Press brake makers and cell builders buy this machine from us and fit it into their own bending cells. There a person now lifts each blank from a stack, holds it while it swings up through the bend, turns it over and stacks it. The sheets are heavy, sharp and awkward, and the work goes on for two shifts.

They need a floor-mounted six-axis industrial robot arm that does this work, delivered with a small sheet gripper that can be exchanged quickly for a larger one. Sheets are dry steel, stainless steel or aluminium, and may be held from one face only. The control cabinet exists and stands apart. Builders hang their own brackets and hoses on the arm, and bring signals and air to the tool. The hall has oil mist and scale dust, at 0 to 45 °C.

The maker has machining, sheet-metal, welding and assembly halls, and regular suppliers of forgings, mouldings, castings, extrusions, gears, heat treatment, coatings, electronics and catalogue drives.

| Need | Target or limit |
|---|---|
| Volume | 400 a year |
| Payload at the tool flange | 130 kg |
| Reach, swing axis to wrist centre | at least 2,350 mm |
| Swing | at least ±160° |
| Speed | main axes at least 110°/s, wrist axes 160°/s |
| Repeatability | ±0.25 mm |
| Supplied gripper, safety factor 3 | 30 kg sheet level, 15 kg turned over |
| Mass with gripper | at most 1,500 kg |
| Foot, without connectors | at most 1,000 × 800 mm |
| Life | 1.5 million bending cycles |
| Tool flange | ISO 9409-1-125-6-M10 |
| Floor | M20 anchors |
| Supply | three-phase 200 V, 7.5 kW; air at 6 bar |

## Design

The worst static case is the arm stretched out level with 130 kg, or 1,275 N, on the flange. I set the shoulder 285 mm ahead of the swing axis and 730 mm high, with a lower arm of 1,150 mm and 1,250 mm from elbow to wrist centre. With the lower arm leaning 76° forward and the forearm level, the wrist centre is 285 + 1,150 sin 76° + 1,250 = 2,651 mm out. The flange lies 225 mm beyond it.

**What the reach asks of the shoulder**

The payload alone puts 1.275 × 2.59 = 3.3 kN m on the shoulder. With the arm's own weight and the gripper I estimate 8,760 N m. A 5.5 kW servo motor of 35 N m on a 153:1 reducer gives 35 × 153 × 0.84 = 4,500 N m, so something else must carry at least 4,260.

A counterweight half a metre behind the shoulder would weigh 4,260 / (9.81 × 0.5) = 869 kg, which breaks the mass limit. A drive of twice the size would hold the load, but it would also carry the whole weight all day. I choose springs. Two nested coils sit in a canister that swings between two cheeks of the turret, and their rod pulls on a 160 mm lever of the lower arm. Their rates are 64 and 45 N/mm, so together they pull with 17 kN when the arm is upright and 32 kN at full stroke. The drive keeps at most about 4,150 N m by estimate, 8 % below its rating.

The springs pay for this. At full stroke the inner one, the worse off, sees 8 × 12,280 × 122 / (π × 18³) × 1.21 = about 790 MPa. They must be ground flat, peened and preset, and their maker must confirm the life.

**Keeping weight off the elbow**

The elbow has the same motor on a 141:1 reducer, which limits it to 3,100 N m. With 130 kg centred at the flange I estimate 2,990 N m. That leaves 110, so the place of the wrist motors matters. Each weighs 10.7 kg. Three of them 1 m out along the forearm would add 3 × 10.7 × 9.81 × 1 = 315 N m. I put them in a row under the elbow instead, reaching backward, and send their motion forward through three concentric shafts: a tube of 50 mm, one of 35 mm inside it, and a solid shaft of 22.5 mm in a 25 mm bore.

The solid shaft could have a bearing half way, but that would have to fit inside a turning tube. Taken as pinned at ends 956 mm apart, 22.5 mm of steel whirls at 3,000 rpm, and it runs at 300 / 6 × 47 = 2,350, or 2,416 when roll and bend turn too. It needs no middle bearing.

The forearm is an aluminium tube of 160 mm with a 13 mm wall. Even the whole elbow moment would stress it by only 2,990,000 / 204,000 = 15 MPa. Aluminium outgrows the steel shafts by about 870 × 11.5 × 10⁻⁶ × 30 = 0.3 mm when it is 30 K warmer, so each shaft is located behind and slides in a spline in front. The two inner shafts' splines also let the wrist be built on a bench and slipped on whole.

At the wrist, a slim neck carries the bend reducer, and a fork reaches round it from both sides. Bevel gears turn the two inner shafts onto the bend axis. One drives the bend reducer; the other goes on through three spur gears under a side cover and a second bevel pair to the twist reducer. A closed fork could not pass over the wrist, so its right side is a separate plate. Twelve M8 screws at 25 kN hold the neck by friction to 12 × 25,000 × 0.062 × 0.15 = 2,790 N m, against a roll peak of 1,850. Eight M10 at 40 kN hold the fork's hub to 2,640, against a bend peak of 1,950.

The lower arm stands on one side only. It leans outward as it rises, so that the forearm runs in the plane of the swing axis. A pair of arms round the elbow would need a second bearing in line with the first, and would close off the elbow motor's end.

**Drives and swing**

All six reducers are bought two-stage cycloidal units. Their preloaded bearings also serve as the joint bearings, which is my main means toward the repeatability; only the fork has one ball bearing more, on its left. The swing drive must leave its centre free for cables, so a 4.5 kW motor stands beside it and drives a hollow reducer through spur gears: 28 × 144 × 0.82 = 3,300 N m, with a peak of 8,400. Bringing the payload at full reach to 130°/s in one second takes 130 × 2.875² × 2.27 = 2,440 N m; the arm itself comes on top.

The three wrist drives give 740, 780 and 450 N m. On the bend axis the payload at the flange asks 1,275 × 0.225 = 287. The fastest motor is the roll's, at 215 / 6 × 109.5 = 3,924 rpm against a limit of 4,000.

A fixed stop would satisfy ±160° of swing. I want ±180°, so that no direction is lost whichever way the base's connectors face. A lever on the base therefore trails with a dog under the turret, and stops it two degrees past half a turn either way.

**Making it at 400 a year**

Twelve pieces are sand castings with 3 mm to machine off. Weldments would need many fixtures for shapes as hollow as these. The base is cast iron. Turret, lower arm and balancer bodies are ductile iron, because they take the springs' pull; the castings from the elbow outward are aluminium A356 to save weight, and the swing motor's pedestal is A356 too. Spur gears are 16MnCr5, carburised and ground. Sheet covers are laser-cut.

**Cables, hoses and gripper**

The harness rises through an 83 mm tube in the swing axis. Half a turn over 300 mm twists it by 600° a metre; the loose wires bear 1,100 and the screened pairs 690. It climbs the lower arm in a conduit to a covered room in the elbow casing. Air and signals continue to a hose box beside the forearm, and from there hang in a loop to the tool. That loop wears first, so it unplugs inside the box, and it ends on the swivel of a bought tool changer, so that the flange can turn freely and the gripper can be exchanged quickly.

Magnets would not hold aluminium or most stainless steel, so the gripper has eight suction cups on two hollow rails that are also their manifolds. Taken as 54 mm across under load, at 0.6 bar, they pull 8 × 2,290 × 0.06 = 1,100 N.

**Assembly and service**

The order is base, swing reducer, turret, shoulder reducer and lower arm. The balancer is closed in a press and hung on its trunnions. Then come the elbow, gear train, forearm and finished wrist, then the harness through the base's window, and last the hose box and gripper. Each gear room has grease ports, and pin holes at every joint set its zero. Spare threads on turret, elbow and forearm take the builders' brackets.

**Check against the brief**

- Payload: to be tested. By estimate the elbow just holds 130 kg centred on the flange. Its margin allows only 110 / 1,275 = 86 mm more lever at full stretch, so a load further out, such as any under the 213 mm tool changer, must be lighter. This margin and the shoulder's 8 % rest on estimates, so both moments must be worked out from weighed parts before release.
- Reach: met, 2,651 mm against 2,350. Swing: met, ±180° against ±160°.
- Speed: missed where the shoulder lifts the full payload in the hardest pose; otherwise to be tested under load. The ratios allow 130°/s on the main axes, and 180°/s on the slowest wrist axis, but lifting the full payload so fast in the hardest pose would take 4,150 × 2.27 / 0.84 = 11,200 W at the shoulder alone. Even 110°/s takes 4,150 × 1.92 / 0.84 = 9,500 W, from a supply of 7.5 kW. The controller must keep this lift below 7,500 × 0.84 / 4,150 = 1.52 rad/s, or 87°/s, by as much as the motors' losses and the other axes prove to draw: does the buyer accept that, or can the supply be larger?
- Repeatability: to be tested.
- Gripper: met by calculation when level; 1,100 / (3 × 9.81) = 37 kg against 30. Turned over it holds 18 kg against 15 with half the pull as friction, which oil mist may lower: this is to be tested, and below 0.4 the cups must be larger.
- Mass: met by estimate, 1,325 kg against 1,500. Foot: met, about 890 × 710 mm against 1,000 × 800.
- Life: to be tested. The springs' is in doubt, and that of the reducers and the right cheek has to be worked out from a real cycle.
- Hall of 0 to 45 °C with oil mist and dust: to be tested. Servo motors are commonly rated at 40 °C, so their maker must first give the shoulder motor's torque at 45.
- Flange and M20 anchors: met, with six M10 on 125 mm and eight M20; the anchors' pull in the floor has still to be worked out. Volume of 400: the processes suit it; not costed.
- Supply: 200 V and 6 bar met. The 7.5 kW is to be tested on a real cycle, since the motors' ratings add up to 19.4 kW.

I accept some weak spots. The elbow and the three wrist axes have no hard stops and rely on their software limits. The elbow must get a fixed stop all the same, as a lost count could drive its load into someone setting up the cell. The stop's strength has to be worked out, and it may cost some travel. Whether the bend axis needs one for the same reason must be settled before release. The right cheek gives an estimated 0.8 mm at full pull. The canister's crown, about 15 mm thick but only 10 at the jack's threads, has no room for a riser and may hold a small void, which the first castings must show. In service a fitter's jack puts the springs' pull, up to 32 kN, on this crown. Before the springs go in, each canister is therefore held at its mouth and its crown pulled outward by the jack's threads with 1.25 × 32 = 40 kN; one that cracks or keeps a bulge is scrapped. The connector plate, the hose box shell and the castings' lesser edges must be deburred by hand.

The model that follows has neither the elbow's stop nor the slower lift yet. The stop holds up its release, as do the two moments and the question of the bend axis; the lift waits for the buyer's answer.

design.py (build123d, millimetres) builds the pieces and their assembly, and ends with product, the parts list, where each made piece names the folder of its shop programs. Part 1 of 6:

FILE: design.py
"""Six-axis handling robot for 130 kg, with spring balancer, hose box, swivel tool changer and vacuum sheet gripper.

Each link has a frame of its own: -x is forward, +y is the robot's right, z is up (on the lower arm: along it; on the base, +x is forward and +y is left).
"""

import math
from collections import namedtuple
from functools import cache

from build123d import *


X, Y, Z = Vector(1, 0, 0), Vector(0, 1, 0), Vector(0, 0, 1)

# ---------------------------------------------------------------- axes and pose
SHOULDER_OFFSET, SHOULDER_HEIGHT = 285, 730
LOWER_ARM, FOREARM, HAND = 1150, 1250, 225
SWING, LEAN, TILT, TWIST = 120, 14, 3, -54
SHOULDER = Vector(-SHOULDER_OFFSET, 0, SHOULDER_HEIGHT)

# ---------------------------------------------------------------- shop standards
STOCK, SPOT, DRAFT, LEAD_IN = 3, 2, 2, 0.5  # machining allowance, spot faces, degrees of draft, chamfer of seats
PLAY, PRESS, RUBBER_GRIP = 0.04, 0.03, 0.3  # on diameter: off a spigot that slips, onto one that is pressed, onto a seal's rim
SEAL_LEAD, LEAD_SLOPE = 2, 2.75  # a seal's lip rides up a cone so deep, and so many times as long: 20 degrees (DIN 3760)
PITCH = {3: 0.5, 4: 0.7, 5: 0.8, 6: 1, 8: 1.25, 10: 1.5, 12: 1.75, 16: 2, 20: 2.5, 24: 2}  # M24 is fine, as in the rod end
CLEAR = {3: 3.4, 4: 4.5, 5: 5.5, 6: 6.6, 8: 9, 10: 11, 12: 13.5, 16: 17.5, 20: 22}
HEAD = {3: 5.5, 4: 7, 5: 8.5, 6: 10, 8: 13, 10: 16, 12: 18, 16: 24}  # ISO 4762
COUNTERBORE = {6: 11, 8: 15, 10: 18, 12: 20, 16: 26, 20: 40}
WASHERS = {6: (11, 1.6), 8: (16, 1.6), 10: (20, 2), 12: (24, 2)}  # captive, ISO 10673, 300 HV: outside, thickness
KEYS = {17: (5, 5, 2), 22: (6, 6, 2.5), 35: (10, 6, 3), 50: (10, 6, 2.5)}  # shaft: width, height, proud (hubs to DIN 6885-1; low keys in tubes)
KEY_LENGTH = 14
O_RING_CORD, O_RING_GROOVE = 2.5, (2, 3.3)  # depth and width: squeezed by 20 %, filled to 74 %
BEARINGS = {"6003": (17, 35, 10), "6304": (20, 52, 15), "6205": (25, 52, 15), "6207": (35, 72, 17), "6010": (50, 80, 16), "6910": (50, 72, 12),
            "6913": (65, 90, 13), "3203": (17, 40, 17.5), "22208": (40, 80, 23), "5005": (25, 47, 30)}  # bore, outside, width (ISO 15)
CIRCLIPS = {17: (16.2, 2.3, 1), 35: (37, 3.4, 1.5), 52: (55, 4.7, 2), 72: (75, 6.4, 2.5)}  # DIN 471 shaft and DIN 472 bores: groove, width, thickness
GROOVE_PLAY = 0.1
CASE_POSITION, FORK_POSITION = 0.04, 0.02  # position zones: the gear case's dowels and idler pins; the fork plate's dowels
DIAMOND_STEP, DIAMOND_GRIP = 2, 0.02  # a diamond pin's shank: thicker than its head; onto its diameter (ISO 286 p6)
DIAMOND_PLAY, DIAMOND_LAND, DIAMOND_WAIST = 0.03, 1 / 6, 0.8  # a diamond pin's head: off the diameter (ISO 286 e7); its lands and its waist as shares of it

# Machined features. "way" points out of the metal, toward the tool.
Bore = namedtuple("Bore", "at way d depth cored fit", defaults=(0, False))  # flat floor; cored: what is open already
Spigot = namedtuple("Spigot", "at way d depth outer")  # left standing in a step that reaches out to "outer"
Facing = namedtuple("Facing", "at way length width")  # the allowance comes off this rectangle
Groove = namedtuple("Groove", "at way d width mouth")  # a disc cutter works sideways from "mouth" to d: in a bore, or behind a flange
Holes = namedtuple("Holes", "points way kind size depth through sink washer", defaults=(False, 0, False))  # kind: tap, clear, drill, ream


def slip(d):
    """The radius of a spigot that slips into a bore of d."""
    return (d - PLAY) / 2


def tight(d):
    """The radius of a spigot that is pressed into a bore of d."""
    return (d + PRESS) / 2


def journal(d):
    """The radius of a ground seat or pin in a bore of d (ISO 286 m5)."""
    return (d + (0.012 if d <= 25 else 0.02)) / 2


def snug(d):
    """The bore of a gear on its journal, or of a housing round an outer ring that stands still (ISO 286 M6)."""
    return d - 0.015


def firm(d):
    """The bore round a drawn cup, or round an outer ring that turns or rocks under its load (ISO 286 N6)."""
    return d - 0.02


def raceway(d):
    """The radius of a ground track on which needles run (ISO 286 h5)."""
    return (d - 0.004) / 2


def roomy(d):
    """The bore for a spigot of over 100 across, which is circled with an end mill and strays by more than the play."""
    return d + 2 * PLAY


def on(at, way):
    """The plane through a point that faces a given way."""
    return Plane(Vector(at), x_dir=Y if abs(way.X) > 0.9 else X, z_dir=way)


def put(at, way=Z, turn=0):
    """The place of a piece whose own z points a given way."""
    return on(at, way).location * Rot(0, 0, turn)


def polar(radius, angle):
    return Vector(radius * math.cos(math.radians(angle)), radius * math.sin(math.radians(angle)))


def circle(at, way, d, count, start=None):
    """The points of a bolt circle; they straddle the axes unless a start angle is given."""
    start = 180 / count if start is None else start
    return [on(at, way).from_local_coords(polar(d / 2, start + 360 * k / count)) for k in range(count)]


def spots(*points):
    return [Vector(p) for p in points]


def where(frame, point):
    return (frame * Pos(Vector(point))).position


def heading(frame, way):
    return where(frame, way) - frame.position


# ---------------------------------------------------------------- bought drives
# Cycloidal reducers, from the case's mounting face toward the output; bolts are (count, thread, circle)
Reducer = namedtuple("Reducer", "d flange spigot spigot_length carrier output hollow case_bolts carrier_bolts ratio")
SWING_REDUCER = Reducer(474, 58, 392, 15, 340, 68, 104, (16, 12, 444), (12, 12, 270), 36)
SHOULDER_REDUCER = Reducer(374, 55, 324, 12, 300, 71, 58, (24, 12, 350), (12, 16, 180), 153)
ELBOW_REDUCER = Reducer(328, 55, 286, 28, 260, 73, 58, (16, 10, 307), (12, 16, 180), 141)
ROLL_REDUCER = Reducer(196, 40, 156, 25, 144, 55, 62, (12, 8, 176), (12, 8, 124), 73)  # its input gear is bored for the inner shafts
BEND_REDUCER = Reducer(196, 20, 156, 14, 144, 34, 50, (12, 8, 176), (8, 10, 110), 81)
TWIST_REDUCER = Reducer(159, 24, 126, 21, 118, 38, 46, (12, 6, 143), (12, 8, 100), 47)
Plug = namedtuple("Plug", "thread pitch d rise reach poles")  # angled: across, mouth to elbow, elbow to cable
LARGE_PLUG, SMALL_PLUG = Plug(40, 1.5, 48, 28, 62, 14), Plug(23, 1, 28, 16, 42, 6)
Motor = namedtuple("Motor", "flange corners plate spigot pilot bolt circle body stack brake length cap shaft shaft_length socket plug")
SWING_MOTOR = Motor(220, 266, 20, 200, 4, 12, 235, 216, 165, 205, 282, 104, 35, 79, 128, LARGE_PLUG)
ARM_MOTOR = Motor(180, 230, 20, 114.3, 3, 12, 200, 176, 205, 258, 335, 108, 35, 79, 226, LARGE_PLUG)
WRIST_MOTOR = Motor(130, 166, 12, 110, 5, 8, 145, 126, 118, 165, 238, 92, 22, 58, 142, SMALL_PLUG)
SHAFT_PLAY, SHAFT_THREAD = 0.02, 8  # a motor's keyed shaft slips into its gear, and is tapped at the end
SOCKET_HEIGHT, SOCKET_THREAD, MOTOR_FINS, FIN_DEPTH = 12, 8, 8, 2.5

# ---------------------------------------------------------------- base
FOOT, BASE_TOP, BASE_SEAT, BASE_ROOF = 42, 165, 160, 132
FOOT_EDGE = [(-490, 236), (-380, 306), (-262, 354), (-140, 316), (0, 280), (160, 304), (285, 330), (356, 296), (386, 195), (362, 80)]
BOX_END, BOX_HALF, BOX_TOP, BLOCK_TOP = -495, 176, 156, 192
ANCHORS = [(x, s * y) for x, y in ((-409, 235), (-260, 306), (290, 282), (338, 212)) for s in (1, -1)]  # eight M20
# Four M20 eyes, for slings to a hook above the folded arm
LIFTING_EYES = [(x, s * y) for x, y in ((-335, 272), (210, 262)) for s in (1, -1)]
LOCATING_HOLES = [(x, s * y) for x, y in ((-226, 226), (250, 206)) for s in (1, -1)]  # for pins that find the robot's place again
NOTCHES = [(0, 264), (0, -264), (335, 0)]
WINDOW_WIDTH, WINDOW_HEIGHT, WINDOW_Z = 280, 92, 84
PLATE_WIDTH, PLATE_HEIGHT, PLATE_GAUGE = 324, 128, 4
PLATE_SCREWS = [(u, v) for u in (-152, 0, 152) for v in (-56, 56)]
Panel = namedtuple("Panel", "place length cutout screws gland flats cable")  # heavy-duty connectors, sizes 16 B and 10 B (EN 175301-801), with metric glands
POWER_PANELS, SIGNAL_PANEL = [Panel(put((u, 0), -Z), 93, 82, 103, 40, 43, 25) for u in (-29, -82)], Panel(put((116, 0), -Z), 73, 60, 83, 25, 30, 14)
PANELS, PANEL_WIDTH, CUTOUT_WIDTH, PANEL_SCREW_SPAN = (*POWER_PANELS, SIGNAL_PANEL), 43, 35, 32
PANEL_FLANGE, INSERT_DEPTH, LEADING_EARTH = 5, 10, 32  # a socket's flange with its gasket, its insert behind that, and the earth contact's distance from its middle
USER_SOCKET, AIR_SOCKET, BULKHEAD_HOLE = (-125, -22), (-125, 22), 16.4
# Two ribs face the window: a straight driver reaches the angle that carries the harness on one, and the earth bars on the other
HARNESS_RIB, RIB_GAUGE, RIB_FOOT, ANGLE_LEG, ANGLE_GAUGE, ANGLE_LENGTH = -225, 22, 40, 60, 6, 72
EARTH_PAD = Facing(Vector(HARNESS_RIB - STOCK, -84, 72), -X, 90, 40)  # milled, and masked from the paint
EARTH_BARS = [put(EARTH_PAD.at + Z * side * 12, -X, 90 + 90 * side) for side in (1, -1)]  # the wires enter the upper from above, the lower from below
EARTH_BAR, EARTH_BAR_SCREWS, EARTH_WAYS, EARTH_PITCH, EARTH_ENTRY = (88, 12, 14), (-38, 38), 7, 9, 6  # length, width and height; the entries' height
DRAIN_R, DRAIN = 100, (188, 0, 146)  # the swing reducer's old grease leaves here
BOARD_AT, BOARD_WIDTH, BOARD_HEIGHT, BOARD_GAUGE, STANDOFF = (47, 0), 64, 76, 1.6, 8
BOARD_SCREWS = [(u, v) for u in (-27, 27) for v in (-33, 33)]
LID_WIDTH, LID_HEIGHT, LID_SCREWS = 86, 100, [(u, v) for u in (-34, 34) for v in (-44, 44)]
CELL_PEGS, CELL_PEG_D = [(-7, 23.25), (-19, -23.25)], 2.65
# Trailing stop: a dog under the turret pushes the lever aside until it meets a cheek, two degrees past half a turn either way
STOP_PIVOT, STOP_PIVOT_D, STOP_REACH, STOP_HALF, STOP_NOSE, STOP_GAUGE, STOP_ANGLE = Vector(-404, 0, BLOCK_TOP + 3), 20, 156, 18, 9, 20, 16
SWING_DOG_R, SWING_DOG_SEAT, SWING_DOG_LENGTH = 275, 32, 60
SWING_ZERO = polar(300, 155)  # at zero, an 8 mm pin drops through the turret's skirt into the base
TUBE_D, TUBE_BORE, TUBE_FLANGE, TUBE_PRESS, TUBE_FOOT, TUBE_TOP = 95, 83, 112, 0.09, 152, 322

# ---------------------------------------------------------------- turret
SKIRT_R, SKIRT_BOTTOM, SKIRT_TOP, GEAR_ROOF, GEAR_CEILING = 314, 228, 274, 316, 298
SWING_MODULE, SWING_TEETH, SWING_FACE, SWING_GEAR_Z = 3, (20, 38, 80), 20, 254  # pinion, idler, centre gear
SWING_MOTOR_ANGLE, COLUMN_D, COLUMN_TOP, PEDESTAL_HEIGHT = 260, 104, 400, 80
SWING_IDLER = polar(SWING_MODULE * (SWING_TEETH[1] + SWING_TEETH[2]) / 2, SWING_MOTOR_ANGLE)
COLUMN = SWING_IDLER + polar(SWING_MODULE * (SWING_TEETH[0] + SWING_TEETH[1]) / 2, SWING_MOTOR_ANGLE)
COLUMN_BORE, COLUMN_BOLTS, CENTRE_GEAR_BOLTS, INPUT_HUB = 70, (6, 6, 87), (6, 8, 136), 160
IDLER_FLOOR, SPACER = 3, 5
IDLER_BOSS_Z = SWING_GEAR_Z + IDLER_FLOOR + BEARINGS["6205"][2] + SPACER
PINION_BUSH, COLUMN_VENT = (25, 32, 20), COLUMN + (COLUMN_D / 2, 0, 350)
HOUSING_R, HOUSING_LEFT, HOUSING_RIGHT, HOUSING_RECESS = 215, -135, -5, -105
SHOULDER_MOTOR_Y, SHOULDER_SEAT_Y = -112, -63
MOTOR_PLATE, MOTOR_PLATE_BOLTS = (236, 22, 284, 35), (4, 6, 260)  # nose and its length, rim and whole length
TRUNNION = Vector(210, 60, 755)
CHEEK_GAP, CHEEK_OUTSIDE, CHEEK_BOSS, TRUNNION_BEARING = 158, 195, 208, 170  # from the canister's axis
CHEEK_WEB_FRONT = 130  # the edge of the web under the right cheek
CAP_D, CAP_FLANGE, CAP_BOLTS, TRUNNION_SEAL = 132, 14, (6, 8, 106), (50, 68, 8)
TRUNNION_ROOT, TRUNNION_SEAT, TRUNNION_SHRINK = 60, 38, 0.09  # the pins go in chilled: 92 MPa of grip against 60 from the springs
LUG_TOP, LUG_HOLE, LEDGE_HOLE, SKIRT_HOLE = 676, (190, -285, 674), (225, 140, 520), (113, -265, SKIRT_TOP + SPOT)
SKIRT_PAD_D = 24  # the milled seat of the skirt's screw
WALL_PADS, WALL_PAD_FACE = (-30, 80), HOUSING_LEFT - 1
BUFFERS = [(-118, -34, 904), (-556, -34, 630)]
BUFFER_D, BUFFER_HEIGHT = 44, 10

# ---------------------------------------------------------------- lower arm
ARM_WALL, HUB_WIDTH, HUB_FLOOR, HUB_RELIEF = 16, 206, 40, 130
TOP_HUB_R, TOP_HUB_LEFT, TOP_HUB_RIGHT = 197, 355, 467
ARM_ROWS = [  # z, front, rear, left, right, and the two legs of the broad chamfer behind
    (110, -176, 150, 4, 200, 70, 120), (225, -168, 94, 6, 212, 92, 146), (310, -160, 90, 34, 268, 78, 122),
    (400, -151, 95, 92, 362, 80, 106), (510, -138, 98, 160, 422, 75, 102), (650, -122, 105, 243, 454, 66, 84),
    (800, -112, 112, 330, 464, 54, 56), (930, -118, 118, 360, 461, 36, 32), (1060, -150, 150, 363, 450, 30, 27)]
ARM_CHAMFER, ARM_EDGE = 28, 7
STOP_DOG, STOP_DOG_D, STOP_DOG_END = (-112, 0, 258), 72, -52
DOG_GUSSET = [(228, -146, -78, -40, 1, 26), (290, -146, -78, 0, -4, 46), (372, -126, -100, -88, 72, 94)]  # z, front, ridge, rear, left, right
ARM_PAD, ARM_PAD_FACE = (312, 352, 440, 484), 100  # on the rear face: left, right, bottom, top
CORE_HOLE, CORE_HOLE_D = (-14, 0, 690), 62
HUB_COVERS = {"shoulder": (412, 392), "elbow": (290, 268)}  # across, screw circle
COVER_GAUGE = 2

# ---------------------------------------------------------------- balancer, along x from its trunnions
LEVER, ROD_D, ROD_THREAD, ROD_EYE, ROD_LENGTH = 160, 35, 24, 94, 460
EYE_R, EYE_HALF, EYE_GAUGE, EYE_ROOM = 38, 32, 35, 48  # off the robot, the eye's shoulder rests on the head's iron at both sides of the bush
EYE_SPACER_LENGTH, EYE_FLOAT, EYE_PAD_D = 7, 0.2, 44  # the bearing and its two spacers stand between milled pads of the lower arm
EYE_STACK = BEARINGS["5005"][2] + 2 * EYE_SPACER_LENGTH
EYE_PADS = {"left": (Vector(LEVER, TRUNNION.Y - EYE_STACK / 2), Y), "right": (Vector(LEVER, TRUNNION.Y + EYE_STACK / 2 + EYE_FLOAT), -Y)}
PIN_D, IDLER_PIN_LENGTH, ROD_PIN_LENGTH = 25, 80, 90
SHELF_Y, KEEPER_SCREWS, KEEPER_GAUGE = TRUNNION.Y + 48, (-23, 23), 3
CAN_MOUTH, CAN_END, CAN_R, CAN_NOSE_R, CAN_BORE, CAN_BOSS, CAN_WALL = -215, 296, 162, 125, 208, 153, 14
CAN_BOSS_FOOT = 107  # the trunnion bosses reach so far in
CAN_EYES = [(-10, s * 92, 126) for s in (1, -1)]
HEAD_FLANGE, HEAD_SPIGOT, GUIDE_LENGTH, HEAD_BOLTS = 20, 8, 120, (12, 10, 229)
BUSH, PISTON_D, PISTON_WIDTH, PORT_D = (35, 44, 35), 202, 20, 72
PISTON_DISH, NUT_ROOM = 18, 56  # the springs' seat lies so far behind the rod's shoulder, round a recess for the nut
# The springs pull with 17 kN when the arm is upright and 32 kN at full reach.
SPRINGS = {"outer": (24, 202, 9, 610), "inner": (18, 140, 12.5, 575)}  # wire, outside, active coils, free length
SPRING_PILOT = 51  # the radius that centres the inner spring

# ---------------------------------------------------------------- elbow casing and wrist drive
CASE_FACE, CASE_FLOOR, CASE_BACK, JUNCTION_FACE, CASE_SIDE, CASE_BELLY = -212, -146, -135, -98, 206, 224
ELBOW_MOTOR_Y, ELBOW_SEAT_Y, CASE_RIGHT = 225, 290, 350
WRIST_MODULE, WRIST_TEETH, WRIST_FACE = 2.5, (24, 78, 36), 15  # pinion, idler, wheel
MOTOR_PITCH, MOTOR_PAD = 165, 132
IDLER_Y = MOTOR_PITCH / 2
IDLER_Z = -math.sqrt((WRIST_MODULE * (WRIST_TEETH[1] + WRIST_TEETH[2]) / 2) ** 2 - IDLER_Y**2)
MOTOR_Z = IDLER_Z - math.sqrt((WRIST_MODULE * (WRIST_TEETH[0] + WRIST_TEETH[1]) / 2) ** 2 - IDLER_Y**2)
Train = namedtuple("Train", "motor_x motor_y idler_y plane shaft")  # plane: the rear face of its gears
ROLL, BEND, SPIN = Train(-110, MOTOR_PITCH, IDLER_Y, -192, 50), Train(-110, -MOTOR_PITCH, -IDLER_Y, -172, 35), Train(-70, 0, IDLER_Y, -152, 17)
TRAINS = (ROLL, BEND, SPIN)
PINION_START, PINION_HUB, PINION_FACE, WHEEL_HUB, IDLER_PIN_X = 10, 52, 35, 5, -142
CASE_OUTLINE = [(-CASE_BELLY, -274, 44), (CASE_BELLY, -274, 44), (CASE_BELLY, -135, 30), (CASE_SIDE, -110, 30), (CASE_SIDE, 186, 4),
                (-67, 186, 30), (-CASE_SIDE, 134, 16), (-CASE_SIDE, -110, 30), (-CASE_BELLY, -135, 30)]
GEAR_ROOM = [(-202, -251, 36), (202, -251, 36), (190, -40, 90), (0, 66, 60), (-190, -40, 90)]
CASE_SCREWS = [(s * y, z) for y, z in ((60, -261), (165, -261), (211, -150), (180, -20), (140, 52), (112, 102)) for s in (1, -1)]
CASE_DOWELS, CASE_TOOLING = [(-186, 20), (186, 20)], [(-165, 108), (-40, 152), (165, 150), (165, 70)]
GEAR_COVER_GAUGE, BOSS_R, FOREARM_SEAT = 16, 120, -340
COVER_PORTS, COVER_JACKS = [(-60, -232), (150, -50)], [(-168, 45), (168, 45)]  # screws in the jack threads push the cover off its gasket
JUNCTION_OUTLINE = [(-203, -88, 6), (-186, -88, 4), (-180, -70, 8), (-88, -70, 8), (-82, -88, 4), (99, -88, 3), (99, -110, 7), (121, -110, 7), (121, -88, 3),
                    (200, -88, 6), (200, 183, 6), (-66, 183, 28), (-203, 132, 14)]
JUNCTION_SCREWS = [(-196, -66), (-196, 84), (-64, 175), (110, 176), (110, -100), (-70, -78)]  # a key passes the elbow motor to each
CABLE_PORT, CABLE_PORT_D = (-178, CASE_RIGHT, 150), 46
GLAND, GLAND_SCREWS, GLAND_FLANGE, GLAND_LENGTH = put(Vector(CABLE_PORT) - Y * 2, Y, -50), (-34, 34), 4, 30
BRACKET_X, BRACKET_FOOT, BRACKET_Y, BRACKET_Z, BRACKET_GAUGE, BRACKET_BEND = CASE_FACE + 2, 292, 482, (96, 124), 10, 15  # carries the conduit over the elbow
BRACKET_HEAD = [(-184, BRACKET_Z[0], 8), (-82, 5, 8), (-21, 78, 8), (-50, 101, 8), (-96, 46, 5), (-184, BRACKET_Z[1], 8)]
USER_PORTS, USER_PORT_D = [(-165, 60), (-135, 60)], 32  # the tool's signals and air plug in here
SPARE_HOLES = [on(Y * 296, -Y).from_local_coords(polar(176, a)) for a in (-58, -46, 46, 58, 82)]  # for the user's brackets; screws keep them clean
HANGER, HANGER_D, HANGER_LENGTH, HANGER_THREAD = (-197, -196, 149), 20, 110, 10

# ---------------------------------------------------------------- forearm, wrist and hand
FOREARM_END, FOREARM_D, FOREARM_WALL, FOREARM_FLANGE, FOREARM_SPIGOT, FOREARM_BOLTS = -995, 160, 13, 22, 170, (12, 12, 210)
ROLL_ROOM, ROLL_SEAL, SHAFT_SEAL, INNER_SEAL, FORK_SEAL = 36, (65, 80, 8), (50, 72, 8), (35, 47, 7), (70, 85, 8)
NECK_D, NECK_RIM, NECK_FLANGE, NECK_SEAT, WRIST_NOSE = 96, 80, 182, FOREARM + FOREARM_END - ROLL_REDUCER.output, -50
NOSE_CAP = 75
STUB_BEARING, NECK_SEAL = 165, 186  # behind the wrist's centre
DRUM_FACE, FORK_BEARING_Y, SLEEVE_LENGTH = 62, -64, 14
Mitre = namedtuple("Mitre", "module teeth face bore nose back hub")  # nose and back: from the cone's apex
LARGE_MITRE, SMALL_MITRE = Mitre(3, 22, 11, 35, 28, 58, 48), Mitre(2.5, 17, 8, 17, 18, 38, 27)
MITRE_WAY = 47  # lets a small mitre gear through, and leaves its bearing a shoulder
FORK_HALF, FORK_INSIDE, FORK_FLOOR, FORK_FACE, FORK_END, FORK_PLATE = 58, -60, -77, -97, 92, 20
HAND_MODULE, HAND_TEETH, HAND_FACE, HAND_GEAR_Y = 2, 30, 14, -80
HAND_STEP = HAND_MODULE * HAND_TEETH
HAND_SEAT, HAND_HALF, HAND_R, HAND_IDLER_FLOOR = -172, 67, 80, 2
HAND_OUTLET = (HAND_HALF, 0, -138)
FORK_OUTLINE = [(side * FORK_HALF, z, 54) for side, z in ((-1, 56), (-1, HAND_SEAT), (1, HAND_SEAT), (1, 56))]
FORK_SCREWS = [(s * x, z) for x, z in ((30, 42), (49, -30), (48, -90), (30, -158)) for s in (1, -1)]
FORK_DOWELS = [(-48, -60), (48, -120)]
SIDE_COVER_RIM, SIDE_COVER_CROWN = 7, 20
FLANGE_D, FLANGE_BORE, FLANGE_RECESS, FLANGE_BOLTS = 160, 80, 8, (6, 10, 125)  # ISO 9409-1-125-6-M10

# ---------------------------------------------------------------- hose box and gripper
HOSE_BOX_REAR, HOSE_BOX_LENGTH, HOSE_BOX_HALF, HOSE_BOX_DEPTH, HOSE_BOX_CHAMFER = -80, 456, 100, 116, 34
HOSE_BOX_GAUGE, HOSE_BOX_BEND, HOSE_BOX_BACK, HOSE_BOX_END = 1.5, 3, 5, 12
HOSE_BOX_SCREWS = [(x, z) for x in (-198, -122) for z in (-14, 22)]
HOSE_X, HOSE_CLAMP_Z = -179, -178
Clamp = namedtuple("Clamp", "bore height span")  # DIN 3015 light series, groups 5 and 6
BUNDLE, HOSE, CONDUIT, CLAMP_WIDTH = Clamp(32, 56, 52), Clamp(42, 56, 52), Clamp(44.5, 66, 66), 30
LARGE_CLIP, SMALL_CLIPS, CLIP_WALL, CLIP_TAB = 22, (15, 13, 9), 2, 9  # DIN 3016: bores, wall, and the screw's distance from the bore
CHANGER_SPLIT, CHANGER_FOOT, CHANGER_MODULE = 96, 213, (-150, 0, -88)  # below the flange
# The changer's upper half is a swivel: a strap from the hand keeps its housing, and so the hose, from turning with the flange
STRAP_SCREWS, STRAP_TOP, STRAP_FOOT, STRAP_GAUGE, INLET_ANGLE = (60, 82), -150, -257, 3, 54
GRIPPER_PLATE, GRIPPER_GAUGE, POST_PITCH, POST_D, POST_LENGTH = 180, 12, 150, 25, 52
BAR, BAR_LENGTH = 30, 260
RAIL_LENGTH, RAIL_WIDTH, RAIL_HEIGHT, RAIL_WALL, RAIL_PITCH = 530, 40, 60, 4, 210
CUPS, STEM_LENGTH, CUP_D, CUP_HEIGHT = (-240, -100, 100, 240), 46, 64, 26

# ---------------------------------------------------------------- frames of the links
BASE = Rot(0, 0, 180 - SWING)
TURRET = Location()
ARM = Pos(SHOULDER) * Rot(0, LEAN, 0)
CASING = ARM * Pos(0, 0, LOWER_ARM) * Rot(0, TILT - LEAN, 0)
WRIST = CASING * Pos(-FOREARM, 0, 0)
FORK = WRIST * Rot(0, -TILT, 0)
SWIVEL = FORK * Pos(0, 0, -HAND)
TOOL, INLET = SWIVEL * Rot(0, 0, -TWIST), SWIVEL * Rot(0, 0, INLET_ANGLE)
PLATE = BASE * put((BOX_END - PLATE_GAUGE, 0, WINDOW_Z), X)
LID = PLATE * Pos(*BOARD_AT, -PLATE_GAUGE)
ROD_PIN = where(ARM, (LEVER, TRUNNION.Y, 0))
ROD_REACH = (TRUNNION - ROD_PIN).length
CAN = Pos(TRUNNION) * Rot(0, -math.degrees(math.asin((TRUNNION - ROD_PIN).Z / ROD_REACH)), 0)
SPRING_SEAT, PISTON_X = CAN_MOUTH + HEAD_SPIGOT, ROD_EYE + ROD_LENGTH - ROD_REACH
SPRING_LENGTH = PISTON_X + PISTON_DISH - SPRING_SEAT
HOSE_BOX = CASING * Pos(HOSE_BOX_REAR, -CASE_SIDE - HOSE_BOX_BACK, 0)

# Cable clamps: the foot of each in its link's frame; the bundle runs along the clamp's y
BASE_CLAMP = put((HARNESS_RIB - 38, BUNDLE.height / 2, WINDOW_Z - 4), -Y, 90)
AXIS_CLAMP = put((0, -BUNDLE.height / 2, 455), Y)
POST_CLAMP = put(polar(272, 128) + Z * 425, Z, 38)
LOW_CLAMP = put((22, 441, 540), Y)
HIGH_CLAMP = put((-65, BRACKET_Y + BRACKET_GAUGE, 55), Y, 130)
HOSE_CLAMP = put((HOSE_X, -CASE_BELLY, HOSE_CLAMP_Z), -Y)
WINDOW_CLIP, JUNCTION_CLIP = put((-204, -158, 470), X, -90), put((CASE_FACE + 28, 20, 118), X, 90)
MOTOR_CLIPS = [put((-104, y, z), way, 180) for y, z, way in ((-MOTOR_PITCH - MOTOR_PAD / 2, MOTOR_Z, -Y), (-135, MOTOR_Z - MOTOR_PAD / 2, -Z), (25, MOTOR_Z - MOTOR_PAD / 2, -Z))]


# ================================================================ modelling helpers
def outline(corners):
    """A face through corners (u, v), or (u, v, radius) where they are rounded."""
    points, runs = [Vector(c[0], c[1]) for c in corners], []
    for k, (corner, p) in enumerate(zip(corners, points)):
        if len(corner) < 3 or not corner[2]:
            runs.append([p])
            continue
        back, ahead = (points[k - 1] - p).normalized(), (points[(k + 1) % len(points)] - p).normalized()
        half = math.acos(back.dot(ahead)) / 2
        leg, rise = corner[2] / math.tan(half), corner[2] / math.sin(half) - corner[2]
        runs.append([p + back * leg, p + (back + ahead).normalized() * rise, p + ahead * leg])
    edges = []
    for run, following in zip(runs, runs[1:] + runs[:1]):
        if len(run) == 3:
            edges.append(Edge.make_three_point_arc(*run))
        if (following[0] - run[-1]).length > 1e-6:
            edges.append(Edge.make_line(run[-1], following[0]))
    return Face(Wire(edges))


def oblong(u0, u1, v0, v1, radius=0):
    return [(u0, v0, radius), (u1, v0, radius), (u1, v1, radius), (u0, v1, radius)]


def octagon(flats, corners, radius=0):
    """A square whose corners are cut back to a given size across."""
    a, b = flats / 2, corners / math.sqrt(2) - flats / 2
    return [(u, v, radius) for u, v in ((a, -b), (a, b), (b, a), (-b, a), (-a, b), (-a, -b), (-b, -a), (b, -a))]


def across(axis, at):
    """The sketch plane across an axis: (y, z) on X, (x, z) on Y, (x, y) on Z."""
    return on(axis * at, -Y if axis == Y else axis)


def pad(corners, axis, start, end, mode=Mode.ADD):
    extrude(across(axis, start) * outline(corners), end - start, dir=axis, mode=mode)


def blend(axis, sections, mode=Mode.ADD, ruled=True):
    loft([across(axis, at) * outline(corners) for at, corners in sections], ruled=ruled, mode=mode)


def turned(profile, axis=Z, centre=(0, 0, 0), mode=Mode.ADD):
    """Revolves corners (radius, height) about an axis through a centre; heights are the frame's own."""
    foot = Vector(centre) - axis * Vector(centre).dot(axis)
    radial = on(foot, axis).x_dir
    revolve(Plane(foot, x_dir=radial, z_dir=radial.cross(axis)) * outline(profile), Axis(foot, axis), mode=mode)


def ring(bore, d, start, end, edge=0):
    """The profile of a disc or sleeve, with its outer edges chamfered."""
    r, c = d / 2, math.copysign(edge, end - start)
    rim = [(r - edge, start), (r, start + c), (r, end - c), (r - edge, end)] if edge else [(r, start), (r, end)]
    return [(bore / 2, start), *rim, (bore / 2, end)]


def lead_in(radius, end, way, depth=SEAL_LEAD):
    """The two corners, by rising z, of the cone at a seat's end; way is 1 at the upper end and -1 at the lower."""
    return [(radius, end - way * LEAD_SLOPE * depth), (radius - depth, end)][::way]


def boss(d, foot, top, radius=3):
    """The profile of a cast boss that narrows to d at its top."""
    return [(0, foot), (d / 2 + abs(top - foot) * math.tan(math.radians(DRAFT)), foot), (d / 2, top, radius), (0, top)]


def drilled(holes):
    """The drill's diameter, and the depth that its full diameter reaches."""
    if holes.kind == "tap":
        return round(holes.size - PITCH[holes.size] + 0.01, 1), holes.depth + (0 if holes.through else 3 * PITCH[holes.size])
    return CLEAR[holes.size] if holes.kind == "clear" else holes.size, holes.depth


def counterbore(holes):
    return WASHERS[holes.size][0] + 2 if holes.washer else COUNTERBORE[holes.size]


def hole_profile(holes):
    d, depth = drilled(holes)
    r = holes.size / 2 if holes.kind == "tap" else d / 2
    mouth = [(counterbore(holes) / 2, 1), (counterbore(holes) / 2, -holes.sink), (r, -holes.sink)] if holes.sink else [(r, 1)]
    if holes.through or holes.kind == "clear":
        return [(0, 1), *mouth, (r, -depth - 1), (0, -depth - 1)]
    thread = [(r, -holes.depth), (d / 2, -holes.depth)] if holes.kind == "tap" else []
    return [(0, 1), *mouth, *thread, (d / 2, -depth), (0, -depth - d / 2 / math.tan(math.radians(59)))]


def bore_profile(bore):
    r = bore.d / 2
    if isinstance(bore, Groove):
        return ring(*sorted((bore.d, bore.mouth)), 0, -bore.width)
    if isinstance(bore, Spigot):
        return [(r - LEAD_IN, 0), (bore.outer / 2, 0), (bore.outer / 2, -bore.depth), (r, -bore.depth), (r, -LEAD_IN)]
    mouth = [(r + LEAD_IN, 0), (r, -LEAD_IN)] if bore.fit else [(r, 0)]
    return [(0, 0), *mouth, (r, -bore.depth), (0, -bore.depth)]


def spot_face(at, way, d, cored=0):
    """Takes the allowance off a round face."""
    return Bore(Vector(at) + way * STOCK, way, d, STOCK, cored)


def cutters(feature):
    """What the tool takes away for one feature."""
    if isinstance(feature, Facing):
        face = outline(oblong(-feature.length / 2, feature.length / 2, -feature.width / 2, feature.width / 2))
        return [Solid.extrude(on(feature.at, feature.way) * face, feature.way * (STOCK + 1))]
    profile, points = (hole_profile(feature), feature.points) if isinstance(feature, Holes) else (bore_profile(feature), [feature.at])
    return [put(p, feature.way) * Solid.revolve(Plane.XZ * outline(profile), 360, Axis.Z) for p in points]


def machine(*features):
    """Cuts facings, bores and holes from the part in hand."""
    if features:
        add([solid for feature in features for solid in cutters(feature)], mode=Mode.SUBTRACT)


def bolts(at, way, pattern, kind, depth, through=False, sink=0, start=None, washer=False):
    count, size, d = pattern
    return Holes(circle(at, way, d, count, start), way, kind, size, depth, through, sink, washer)


def zero_hole(at, way):
    """One of two at either side of a joint, which take the pins of a mastering gauge when the axis stands at zero."""
    return Holes(spots(at), way, "ream", 6, 8)


def dowel_seats(name, points, way, d, depth):
    """The holes in which a dowel and a diamond pin are pressed."""
    return {f"{name} dowel hole": Holes(points[:1], way, "ream", d, depth), f"{name} diamond pin hole": Holes(points[1:], way, "ream", d + DIAMOND_STEP, depth)}


def motor_bolts(at, way, motor, depth, through=False):
    return bolts(at, way, (4, motor.bolt, motor.circle), "tap", depth, through)


def clamp_holes(place, clamp):
    return Holes([where(place, (s * clamp.span / 2, 0, 0)) for s in (1, -1)], heading(place, Z), "tap", 6, 11)


def clip_hole(clip, bore):
    return Holes([where(clip, X * (bore / 2 + CLIP_TAB))], heading(clip, Z), "tap", 5, 10)


def flank(module, teeth, backlash):
    """One involute flank from root to tip, as (radius, radians from the tooth's middle); 20 degrees pressure angle."""
    pitch, angle = module * teeth / 2, math.radians(20)
    base, root, tip = pitch * math.cos(angle), pitch - 1.25 * module, pitch + module

    def half(radius):
        roll = math.acos(min(base / radius, 1))
        return (math.pi * module / 2 - backlash) / (2 * pitch) + math.tan(angle) - angle - math.tan(roll) + roll

    start = max(root, base)
    return [(r, half(r)) for r in ([root] if root < base else []) + [start, (start + tip) / 2, tip]]


def toothed(side, teeth, height):
    """The face of a gear with that flank; a tooth lies on +x."""
    edges, step = [], 2 * math.pi / teeth

    def point(radius, angle):
        return Vector(radius * math.cos(angle), radius * math.sin(angle), height)

    for k in range(teeth):
        up, down = ([point(r, k * step + s * a) for r, a in side] for s in (-1, 1))
        for run in (up, down):
            edges.append(Edge.make_three_point_arc(*run[-3:]))
            if len(run) > 3:
                edges.append(Edge.make_line(*run[:2]))
        edges.append(Edge.make_three_point_arc(up[-1], point(side[-1][0], k * step), down[-1]))
        edges.append(Edge.make_three_point_arc(down[0], point(side[0][0], (k + 0.5) * step), point(side[0][0], (k + 1) * step - side[0][1])))
    return Face(Wire(edges))


BACKLASH, MITRE_BACKLASH = 0.05, 0.15
Gear = namedtuple("Gear", "module teeth start end profile keyway", defaults=(None,))  # keyway: (bore, from, to)


def tip_radius(module, teeth):
    return module * (teeth + 2) / 2


def keyway_top(bore):
    return bore / 2 + KEYS[bore][2] + 0.3


def keyway(bore, start, end):
    pad(oblong(0, keyway_top(bore), -KEYS[bore][0] / 2, KEYS[bore][0] / 2), Z, start, end, Mode.SUBTRACT)


def key_floor(shaft):
    return shaft / 2 + KEYS[shaft][2] - KEYS[shaft][1]


def keyseat(shaft, at, mode=Mode.SUBTRACT):
    """The room of a parallel key, on +x of a shaft along z."""
    width, height, _ = KEYS[shaft]
    pad(oblong(-width / 2, width / 2, at - KEY_LENGTH / 2, at + KEY_LENGTH / 2, width / 2), X, key_floor(shaft), key_floor(shaft) + height, mode)


def meshed(turn, teeth, toward, other):
    """The turn of a gear of "other" teeth that meshes with a given one and lies toward (u, v) from it."""
    angle = math.degrees(math.atan2(toward[1], toward[0]))
    return (angle + 180 + (180 - (turn - angle) * teeth) / other) % (360 / other)


def spur_gear(gear, *features):
    with BuildPart() as part:
        turned(gear.profile)
        rim = Face(Wire.make_circle(tip_radius(gear.module, gear.teeth) + 1, Plane.XY.offset(gear.start)))
        gaps = rim - toothed(flank(gear.module, gear.teeth, BACKLASH), gear.teeth, gear.start)
        extrude(gaps.faces(), gear.end - gear.start, dir=Z, mode=Mode.SUBTRACT)
        if gear.keyway:
            keyway(*gear.keyway)
        machine(*features)
    return part.part


def round_piece(profile, *features):
    with BuildPart() as part:
        turned(profile)
        machine(*features)
    return part.part


def machined(casting, features):
    with BuildPart() as part:
        add(casting)
        machine(*features.values())
    return part.part


# ================================================================ castings
def foot_face(height, inset):
    edge = [Vector(x, y) for x, y in FOOT_EDGE] + [Vector(x, -y) for x, y in reversed(FOOT_EDGE)]
    edge = [p - p.normalized() * inset + Z * height for p in edge]
    return Face(Wire([Edge.make_spline(edge), Edge.make_line(edge[-1], edge[0])]))


@cache
def base_casting():
    with BuildPart() as block:  # its ends reach round the reducer
        blend(Z, [(BOX_TOP - 14, oblong(-338, -192, -BOX_HALF + 0.5, BOX_HALF - 0.5, 8)), (BLOCK_TOP, oblong(-335, -195, -BOX_HALF + 3, BOX_HALF - 3, 8))])
        turned(boss(SWING_REDUCER.d + 16, BLOCK_TOP, BOX_TOP - 14, 0), mode=Mode.SUBTRACT)
    with BuildPart() as part:
        loft([foot_face(-STOCK, 0), foot_face(FOOT - 4, 2), foot_face(FOOT, 6)], ruled=True)
        turned([(0, 30), (270, 30), (270, FOOT - 1), (248, FOOT, 12), (245, 100, 14), (190, 104, 12), (186, BASE_TOP + STOCK), (0, BASE_TOP + STOCK)])
        pad([(-BOX_HALF - 20, -STOCK), (BOX_HALF + 20, -STOCK), (BOX_HALF + 18, FOOT - 1), (BOX_HALF + 4, FOOT, 10), (BOX_HALF, BOX_TOP, 8),
             (-BOX_HALF, BOX_TOP, 8), (-BOX_HALF - 4, FOOT, 10), (-BOX_HALF - 18, FOOT - 1)], X, BOX_END, -60)  # connector box
        add(block.part)
        turned(boss(48, BOX_TOP - 4, STOP_PIVOT.Z + STOCK), centre=STOP_PIVOT)
        for side in (-1, 1):  # the stop lever's cheeks
            loft([Pos(STOP_PIVOT.X, 0, z) * Rot(0, 0, side * STOP_ANGLE) * outline(oblong(82 - k, 106 + k, *sorted((side * (STOP_HALF - k + 0.7), side * (STOP_HALF + 44 + k))), 4))
                  for z, k in ((BOX_TOP - 4, 2.2), (STOP_PIVOT.Z + STOP_GAUGE, 0))], ruled=True)
        turned([(0, -STOCK), (226, -STOCK), (222, 80, 10), (164, 82, 10), (160, BASE_ROOF, 8), (0, BASE_ROOF)], mode=Mode.SUBTRACT)
        blend(Z, [(-STOCK, oblong(BOX_END + 20, -30, -158, 158, 20)), (BASE_ROOF + 4, oblong(BOX_END + 25, -35, -152, 152, 20))], Mode.SUBTRACT)
        pad(oblong(-WINDOW_WIDTH / 2, WINDOW_WIDTH / 2, WINDOW_Z - WINDOW_HEIGHT / 2, WINDOW_Z + WINDOW_HEIGHT / 2, 8), X, BOX_END, BOX_END + 30, Mode.SUBTRACT)
        for left, right in ((10 - BOX_HALF, EARTH_PAD.at.Y + EARTH_PAD.length / 2 + 2), (BUNDLE.height / 2, BOX_HALF - 10)):
            pad(oblong(left, right, RIB_FOOT, BASE_ROOF + 8, 6), X, HARNESS_RIB, HARNESS_RIB + RIB_GAUGE)
        with BuildSketch(on(EARTH_PAD.at, EARTH_PAD.way)):
            RectangleRounded(EARTH_PAD.length, EARTH_PAD.width, 2)
        extrude(amount=STOCK, both=True)
        turned([(108, BASE_ROOF + 8), (112, BASE_ROOF - 10, 6), (162, BASE_ROOF - 10, 6), (166, BASE_ROOF + 8)])  # closes the reducer's threads against the grease
        for notch in NOTCHES:  # for a crowbar
            turned(boss(56, -STOCK, 14), centre=notch, mode=Mode.SUBTRACT)
        turned(boss(TUBE_BORE - 10, BASE_ROOF - 1, BASE_TOP + STOCK, 0), mode=Mode.SUBTRACT)
    return part.part


BASE_CUTS = {
    "tooling holes": Holes([p for x, y in NOTCHES for p in circle((x, y, FOOT), Z, 32, 2, 90 * bool(x))], Z, "drill", 8, FOOT - 14, True),
    "sole": Facing((-52, 0, 0), -Z, 900, 720),
    "top": spot_face((0, 0, BASE_TOP), Z, 380),
    "reducer seat": Bore((0, 0, BASE_TOP), Z, roomy(SWING_REDUCER.carrier), BASE_TOP - BASE_SEAT, fit=True),
    "tube seat": Bore((0, 0, BASE_SEAT), Z, TUBE_FLANGE, BASE_SEAT - TUBE_FOOT, 70, True),
    "cable way": Bore((0, 0, TUBE_FOOT), Z, TUBE_D, TUBE_FOOT - BASE_ROOF + 1, 70),
    "reducer threads": bolts((0, 0, BASE_SEAT), Z, SWING_REDUCER.carrier_bolts, "tap", 25),
    "anchor holes": Holes([Vector(x, y, FOOT) for x, y in ANCHORS], Z, "clear", 20, FOOT, sink=SPOT),
    "lifting eye threads": Holes([Vector(x, y, FOOT) for x, y in LIFTING_EYES], Z, "tap", 20, FOOT, True),
    "locating holes": Holes([Vector(x, y, FOOT) for x, y in LOCATING_HOLES], Z, "ream", 16, FOOT, True),
    "stop seat": spot_face(STOP_PIVOT, Z, 54),
    "stop thread": Holes([STOP_PIVOT], Z, "tap", 16, 26),
    "zero hole": Holes([SWING_ZERO + Z * BLOCK_TOP], Z, "ream", 8, 14),
    "drain": Holes(spots((DRAIN_R, 0, BASE_SEAT)), Z, "drill", 8, BASE_SEAT - DRAIN[2] + 4),
    "drain thread": Holes(spots(DRAIN), X, "tap", 8, 12),
    "drain way": Holes(spots(DRAIN), X, "drill", 6.8, DRAIN[0] - DRAIN_R),
    "plate threads": Holes([Vector(BOX_END, u, WINDOW_Z + v) for u, v in PLATE_SCREWS], -X, "tap", 6, 11),
    "angle threads": Holes([Vector(HARNESS_RIB, BUNDLE.height / 2 + 40, BASE_CLAMP.position.Z + s * 20) for s in (1, -1)], -X, "tap", 6, 13),
    "earth pad": EARTH_PAD,
    "earth threads": Holes([where(bar, X * x) for bar in EARTH_BARS for x in EARTH_BAR_SCREWS], -X, "tap", 6, 12),
}


def make_base():
    return machined(base_casting(), BASE_CUTS)

@cache
def turret_casting():
    near, far, right = TRUNNION.Y - CHEEK_GAP, TRUNNION.Y + CHEEK_GAP, TRUNNION.Y + CHEEK_OUTSIDE
    gear_way = Rot(0, 0, SWING_MOTOR_ANGLE)
    idler, column = SWING_IDLER.length, COLUMN.length
    with BuildPart() as part:
        turned([(0, SKIRT_BOTTOM - STOCK), (SKIRT_R, SKIRT_BOTTOM - STOCK), (SKIRT_R - 1, SKIRT_TOP, 6), (208, SKIRT_TOP, 3), (196, GEAR_ROOF, 14), (0, GEAR_ROOF)])
        tunnel = outline([(100, -80), (idler + 30, -80, 50), (column + 10, -36), (column + 10, 36), (idler + 30, 80, 50), (100, 80)])
        extrude(gear_way * Pos(0, 0, SKIRT_TOP - 5) * tunnel, GEAR_ROOF - SKIRT_TOP + 1, dir=Z)
        # left wall: from the front leg under the shoulder housing back to the trunnion, with a window for the cables
        pad([(-272, 262), (-272, 470, 30), (-400, 500, 20), (-420, 600), (-285, 730), (-120, 838), (232, 846, 30), (262, 700, 60), (245, 600, 60), (245, 262)],
            Y, HOUSING_LEFT + 2, near)
        pad(oblong(-207, 135, GEAR_ROOF + 3, 572, 50), Y, HOUSING_LEFT - 5, near + 5, Mode.SUBTRACT)
        blend(Z, [(262, oblong(-276, -236, -120, 120, 12)), (440, oblong(-290, -238, -120, 6, 12)), (540, oblong(-330, -238, -120, -10, 12))])  # front leg
        pad([(-120, 262), (-190, 262), (-190, 470, 20), (-120, 545)], X, -240, -204)  # its rib
        turned([(0, HOUSING_LEFT), (HOUSING_R, HOUSING_LEFT, 8), (HOUSING_R, HOUSING_RIGHT, 5), (0, HOUSING_RIGHT)], Y, SHOULDER)
        (back_x, _, back_z), (front_x, _, front_z) = BUFFERS
        pad([(-200, back_z), (back_x + 40, back_z, 6), (back_x + 40, 770), (-200, 770)], Y, -104, HOUSING_RIGHT - 2)
        pad([(-440, front_z), (front_x - 30, front_z, 6), (front_x - 30, front_z - 26, 10), (-390, 545)], Y, -66, HOUSING_RIGHT - 2)
        # left post, its sloping buttress and the lug for the shipping bracket
        blend(Z, [(262, [(170, -258, 6), (200, -236, 20), (249, -160, 20), (249, -76, 8), (214, -76, 8), (205, -150, 20)]),
                  (455, [(170, -257, 6), (200, -235, 20), (248, -160, 20), (248, -76, 8), (206, -76, 8), (186, -150, 20)]),
                  (560, [(206, -165, 6), (232, -164, 20), (247, -150, 20), (247, -76, 8), (204, -76, 8), (200, -130, 20)]),
                  (LUG_TOP - 10, [(206, -163, 6), (230, -162, 20), (246, -148, 20), (246, -76, 8), (204, -76, 8), (200, -130, 20)])])
        pad(oblong(148, 236, -332, -120, 10), Z, LUG_TOP - 46, LUG_TOP)
        pad([(-322, LUG_TOP - 44), (-150, 550), (-150, LUG_TOP - 44)], X, 210, 234)
        turned(boss(56, LUG_TOP + 1, LUG_HOLE[2], 1), centre=LUG_HOLE, mode=Mode.SUBTRACT)
        for x in WALL_PADS:  # for the user's brackets
            for low, high in ((620, 620), (780, 812)):
                pad(oblong(x - 14, x + 14, low - 14, high + 14, 13), Y, WALL_PAD_FACE, HOUSING_LEFT + 4)
        pad([(-130, near - 2), (40, near - 2), (-130, -40)], Z, 816, 836)  # the wall's top widens into the shoulder housing
        pad(oblong(172, 230, HOUSING_LEFT + 1, near - 2, 5), Z, 836, 851)  # flat over the left trunnion
        for side in (-1, 1):  # pads on the back of the skirt
            pad(oblong(250, 280, side * 42 - 22, side * 42 + 22, 8), Z, SKIRT_TOP - 5, SKIRT_TOP + 26)
        turned(boss(SKIRT_PAD_D, SKIRT_TOP - 1, SKIRT_HOLE[2] + STOCK, 1), centre=SKIRT_HOLE)
        # right post, corbelled out to the right cheek
        pad([(112, 262), (192, 262), (192, 440, 20), (300, 462, 10), (300, 560, 20), (right, 620, 30), (right, TRUNNION.Z), (far, TRUNNION.Z),
             (far, 560, 30), (180, LEDGE_HOLE[2], 10), (112, LEDGE_HOLE[2], 4)], X, 205, 245)
        pad([(72, 262), (215, 262), (215, LEDGE_HOLE[2] - 2), (72, LEDGE_HOLE[2] - 2, 20)], Y, 156, 188)
        # the cheek's web is cranked into the post's, and takes the balancer's pull past the corbel
        pad([(170, 450), (right - 2, 536, 60), (right - 2, TRUNNION.Z), (far + 2, TRUNNION.Z), (far + 2, 558, 30), (170, 506)], X, CHEEK_WEB_FRONT, 215)
        for side in (-1, 1):
            inside, outside, top = (TRUNNION.Y + side * y for y in (CHEEK_GAP, CHEEK_OUTSIDE - 4, CHEEK_BOSS + STOCK))
            turned([(0, inside), (88, inside, 4), (88, outside, 8), (72, top), (0, top)], Y, TRUNNION)
        turned([(0, SKIRT_TOP - 5), (COLUMN_D / 2 - 4, SKIRT_TOP - 5), (COLUMN_D / 2, SKIRT_TOP + 8), (COLUMN_D / 2, COLUMN_TOP + STOCK), (0, COLUMN_TOP + STOCK)], Z, COLUMN)
        # posts for the cable clamps
        _, y, z = AXIS_CLAMP.position
        pad([(-110, GEAR_ROOF - 5), (-76, GEAR_ROOF - 5), (-76, z - 40, 10), (y, z - 17), (y, z + 17), (-110, z + 17, 30)], X, -36, 36)
        extrude(POST_CLAMP * outline(oblong(-44, 44, -16, 16, 8)), POST_CLAMP.position.Z - SKIRT_TOP + 5, dir=-Z)
        # cored rooms
        turned([(0, HOUSING_LEFT - 1), (199, HOUSING_LEFT - 1), (196, HOUSING_RECESS, 5), (146, HOUSING_RECESS), (142, HOUSING_RECESS - 5),
                (MOTOR_PLATE[0] / 2 - STOCK, HOUSING_RECESS - 5), (MOTOR_PLATE[0] / 2 - STOCK, SHOULDER_SEAT_Y - 12), (150, SHOULDER_SEAT_Y - 10),
                (152, SHOULDER_SEAT_Y + STOCK), (192, SHOULDER_SEAT_Y + STOCK), (195, HOUSING_RIGHT + 1), (0, HOUSING_RIGHT + 1)], Y, SHOULDER, Mode.SUBTRACT)
        turned(ring(0, 60, HOUSING_LEFT - 20, 280), Y, TRUNNION, Mode.SUBTRACT)
        pad(oblong(150, 300, 590, 900, 20), Y, near, far, Mode.SUBTRACT)  # the canister swings here
        turned([(0, 220), (193, 220), (193, SKIRT_TOP - 16), (182, GEAR_CEILING, 10), (52, GEAR_CEILING), (52, GEAR_ROOF + 1), (0, GEAR_ROOF + 1)], mode=Mode.SUBTRACT)
        room = outline([(100, -65), (idler + 28, -65, 50), (column, -30), (column, 30), (idler + 28, 65, 50), (100, 65)])
        extrude(gear_way * Pos(0, 0, SWING_GEAR_Z - 4) * room, GEAR_CEILING - SWING_GEAR_Z, dir=Z, mode=Mode.SUBTRACT)
        turned([(0, SWING_GEAR_Z - 4), (37, SWING_GEAR_Z - 4), (37, COLUMN_TOP - 30), (COLUMN_BORE / 2, COLUMN_TOP - 22),
                (COLUMN_BORE / 2, COLUMN_TOP + 5), (0, COLUMN_TOP + 5)], Z, COLUMN, Mode.SUBTRACT)
        turned([(0, GEAR_CEILING + 4), (26, GEAR_CEILING + 4), (16, IDLER_BOSS_Z), (16, IDLER_BOSS_Z - STOCK), (0, IDLER_BOSS_Z - STOCK)], Z, SWING_IDLER)
    return part.part


def trunnion_cuts(side, name):
    at, way = TRUNNION + Y * side * CHEEK_BOSS, Y * side
    return {f"{name} cap face": spot_face(at, way, 152, 60),
            f"{name} bearing seat": Bore(at, way, BEARINGS["22208"][1], CHEEK_BOSS - TRUNNION_BEARING, 60, True),
            f"{name} seal seat": Bore(TRUNNION + way * TRUNNION_BEARING, way, TRUNNION_SEAL[1], TRUNNION_SEAL[2] + 1, 60, True),
            f"{name} pin way": Bore(TRUNNION + way * (TRUNNION_BEARING - TRUNNION_SEAL[2] - 1), way, TRUNNION_ROOT + 4, 4, 60),
            f"{name} cap threads": bolts(at, way, CAP_BOLTS, "tap", 18)}


# The turret's bolts stand where a driver passes the walls and posts
TURRET_BOLT_ANGLES = (0, 10, 20, 70, 80, 90, 100, 110, 140, 150, 160, 170, 230, 290, 300, 350)
TURRET_CUTS = {
    "cheek threads": Holes([Vector(x, WALL_PAD_FACE, z) for x in WALL_PADS for z in (620, 780, 812)], -Y, "tap", 8, 38, True),  # for the fixture
    "reducer face": spot_face((0, 0, SKIRT_BOTTOM), -Z, SWING_REDUCER.d + 6, 380),
    "reducer seat": Bore((0, 0, SKIRT_BOTTOM), -Z, roomy(SWING_REDUCER.spigot), 24, 380, True),
    "tube seal seat": Bore((0, 0, GEAR_CEILING), -Z, 120, 12, 100, True),
    "idler boss": spot_face(SWING_IDLER + Z * IDLER_BOSS_Z, -Z, 36),
    "idler pin seat": Bore(SWING_IDLER + Z * IDLER_BOSS_Z, -Z, PIN_D, 22, fit=True),
    "pinion bush seat": Bore(COLUMN + Z * (SKIRT_BOTTOM - STOCK), -Z, firm(PINION_BUSH[1]), PINION_BUSH[2] + 2, fit=True),
    "pinion way": Bore(COLUMN + Z * (SKIRT_BOTTOM - 1 + PINION_BUSH[2]), -Z, PINION_BUSH[0] + 4, 4),
    "dog seat": Bore((-SWING_DOG_R, 0, SKIRT_BOTTOM - STOCK), -Z, PIN_D - PRESS, SWING_DOG_SEAT, fit=True),
    "swing zero hole": Holes([Z * (SKIRT_BOTTOM - STOCK) - SWING_ZERO], -Z, "ream", 8, SKIRT_TOP - SKIRT_BOTTOM + STOCK, True),
    "shoulder zero hole": zero_hole(SHOULDER + (-HOUSING_R, -18, 0), -X),
    "column vent": Holes([COLUMN_VENT], X, "tap", 8, 16, True),
    "reducer bolt holes": Holes([polar(SWING_REDUCER.case_bolts[2] / 2, a) + Z * SKIRT_TOP for a in TURRET_BOLT_ANGLES], Z, "clear", 12, SKIRT_TOP - SKIRT_BOTTOM, sink=SPOT),
    "idler screw hole": Holes([SWING_IDLER + Z * GEAR_ROOF], Z, "clear", 10, 22),
    "grease ports": Holes([polar(150, a) + Z * GEAR_ROOF for a in (10, 170)], Z, "tap", 8, GEAR_ROOF - GEAR_CEILING, True),
    "column face": spot_face(COLUMN + Z * COLUMN_TOP, Z, COLUMN_D + 6),
    **dowel_seats("column", circle(COLUMN + Z * COLUMN_TOP, Z, COLUMN_BOLTS[2], 2, 0), Z, 6, 12),
    "column threads": bolts(COLUMN + Z * COLUMN_TOP, Z, COLUMN_BOLTS, "tap", 14),
    "shipping bracket thread": Holes(spots(LUG_HOLE), Z, "tap", 20, 44, True),
    "skirt screw seat": spot_face(SKIRT_HOLE, Z, SKIRT_PAD_D + 4),
    "skirt thread": Holes(spots(SKIRT_HOLE), Z, "tap", 12, 20),
    "ledge thread": Holes(spots(LEDGE_HOLE), Z, "tap", 12, 24),
    "buffer threads": Holes(spots(*BUFFERS), Z, "tap", 8, 14),
    "post clamp threads": clamp_holes(POST_CLAMP, CONDUIT),
    "axis clamp threads": clamp_holes(AXIS_CLAMP, BUNDLE),
    "clip thread": clip_hole(WINDOW_CLIP, LARGE_CLIP),
    "shoulder face": spot_face(SHOULDER + Y * SHOULDER_SEAT_Y, Y, SHOULDER_REDUCER.d + 6, 220),
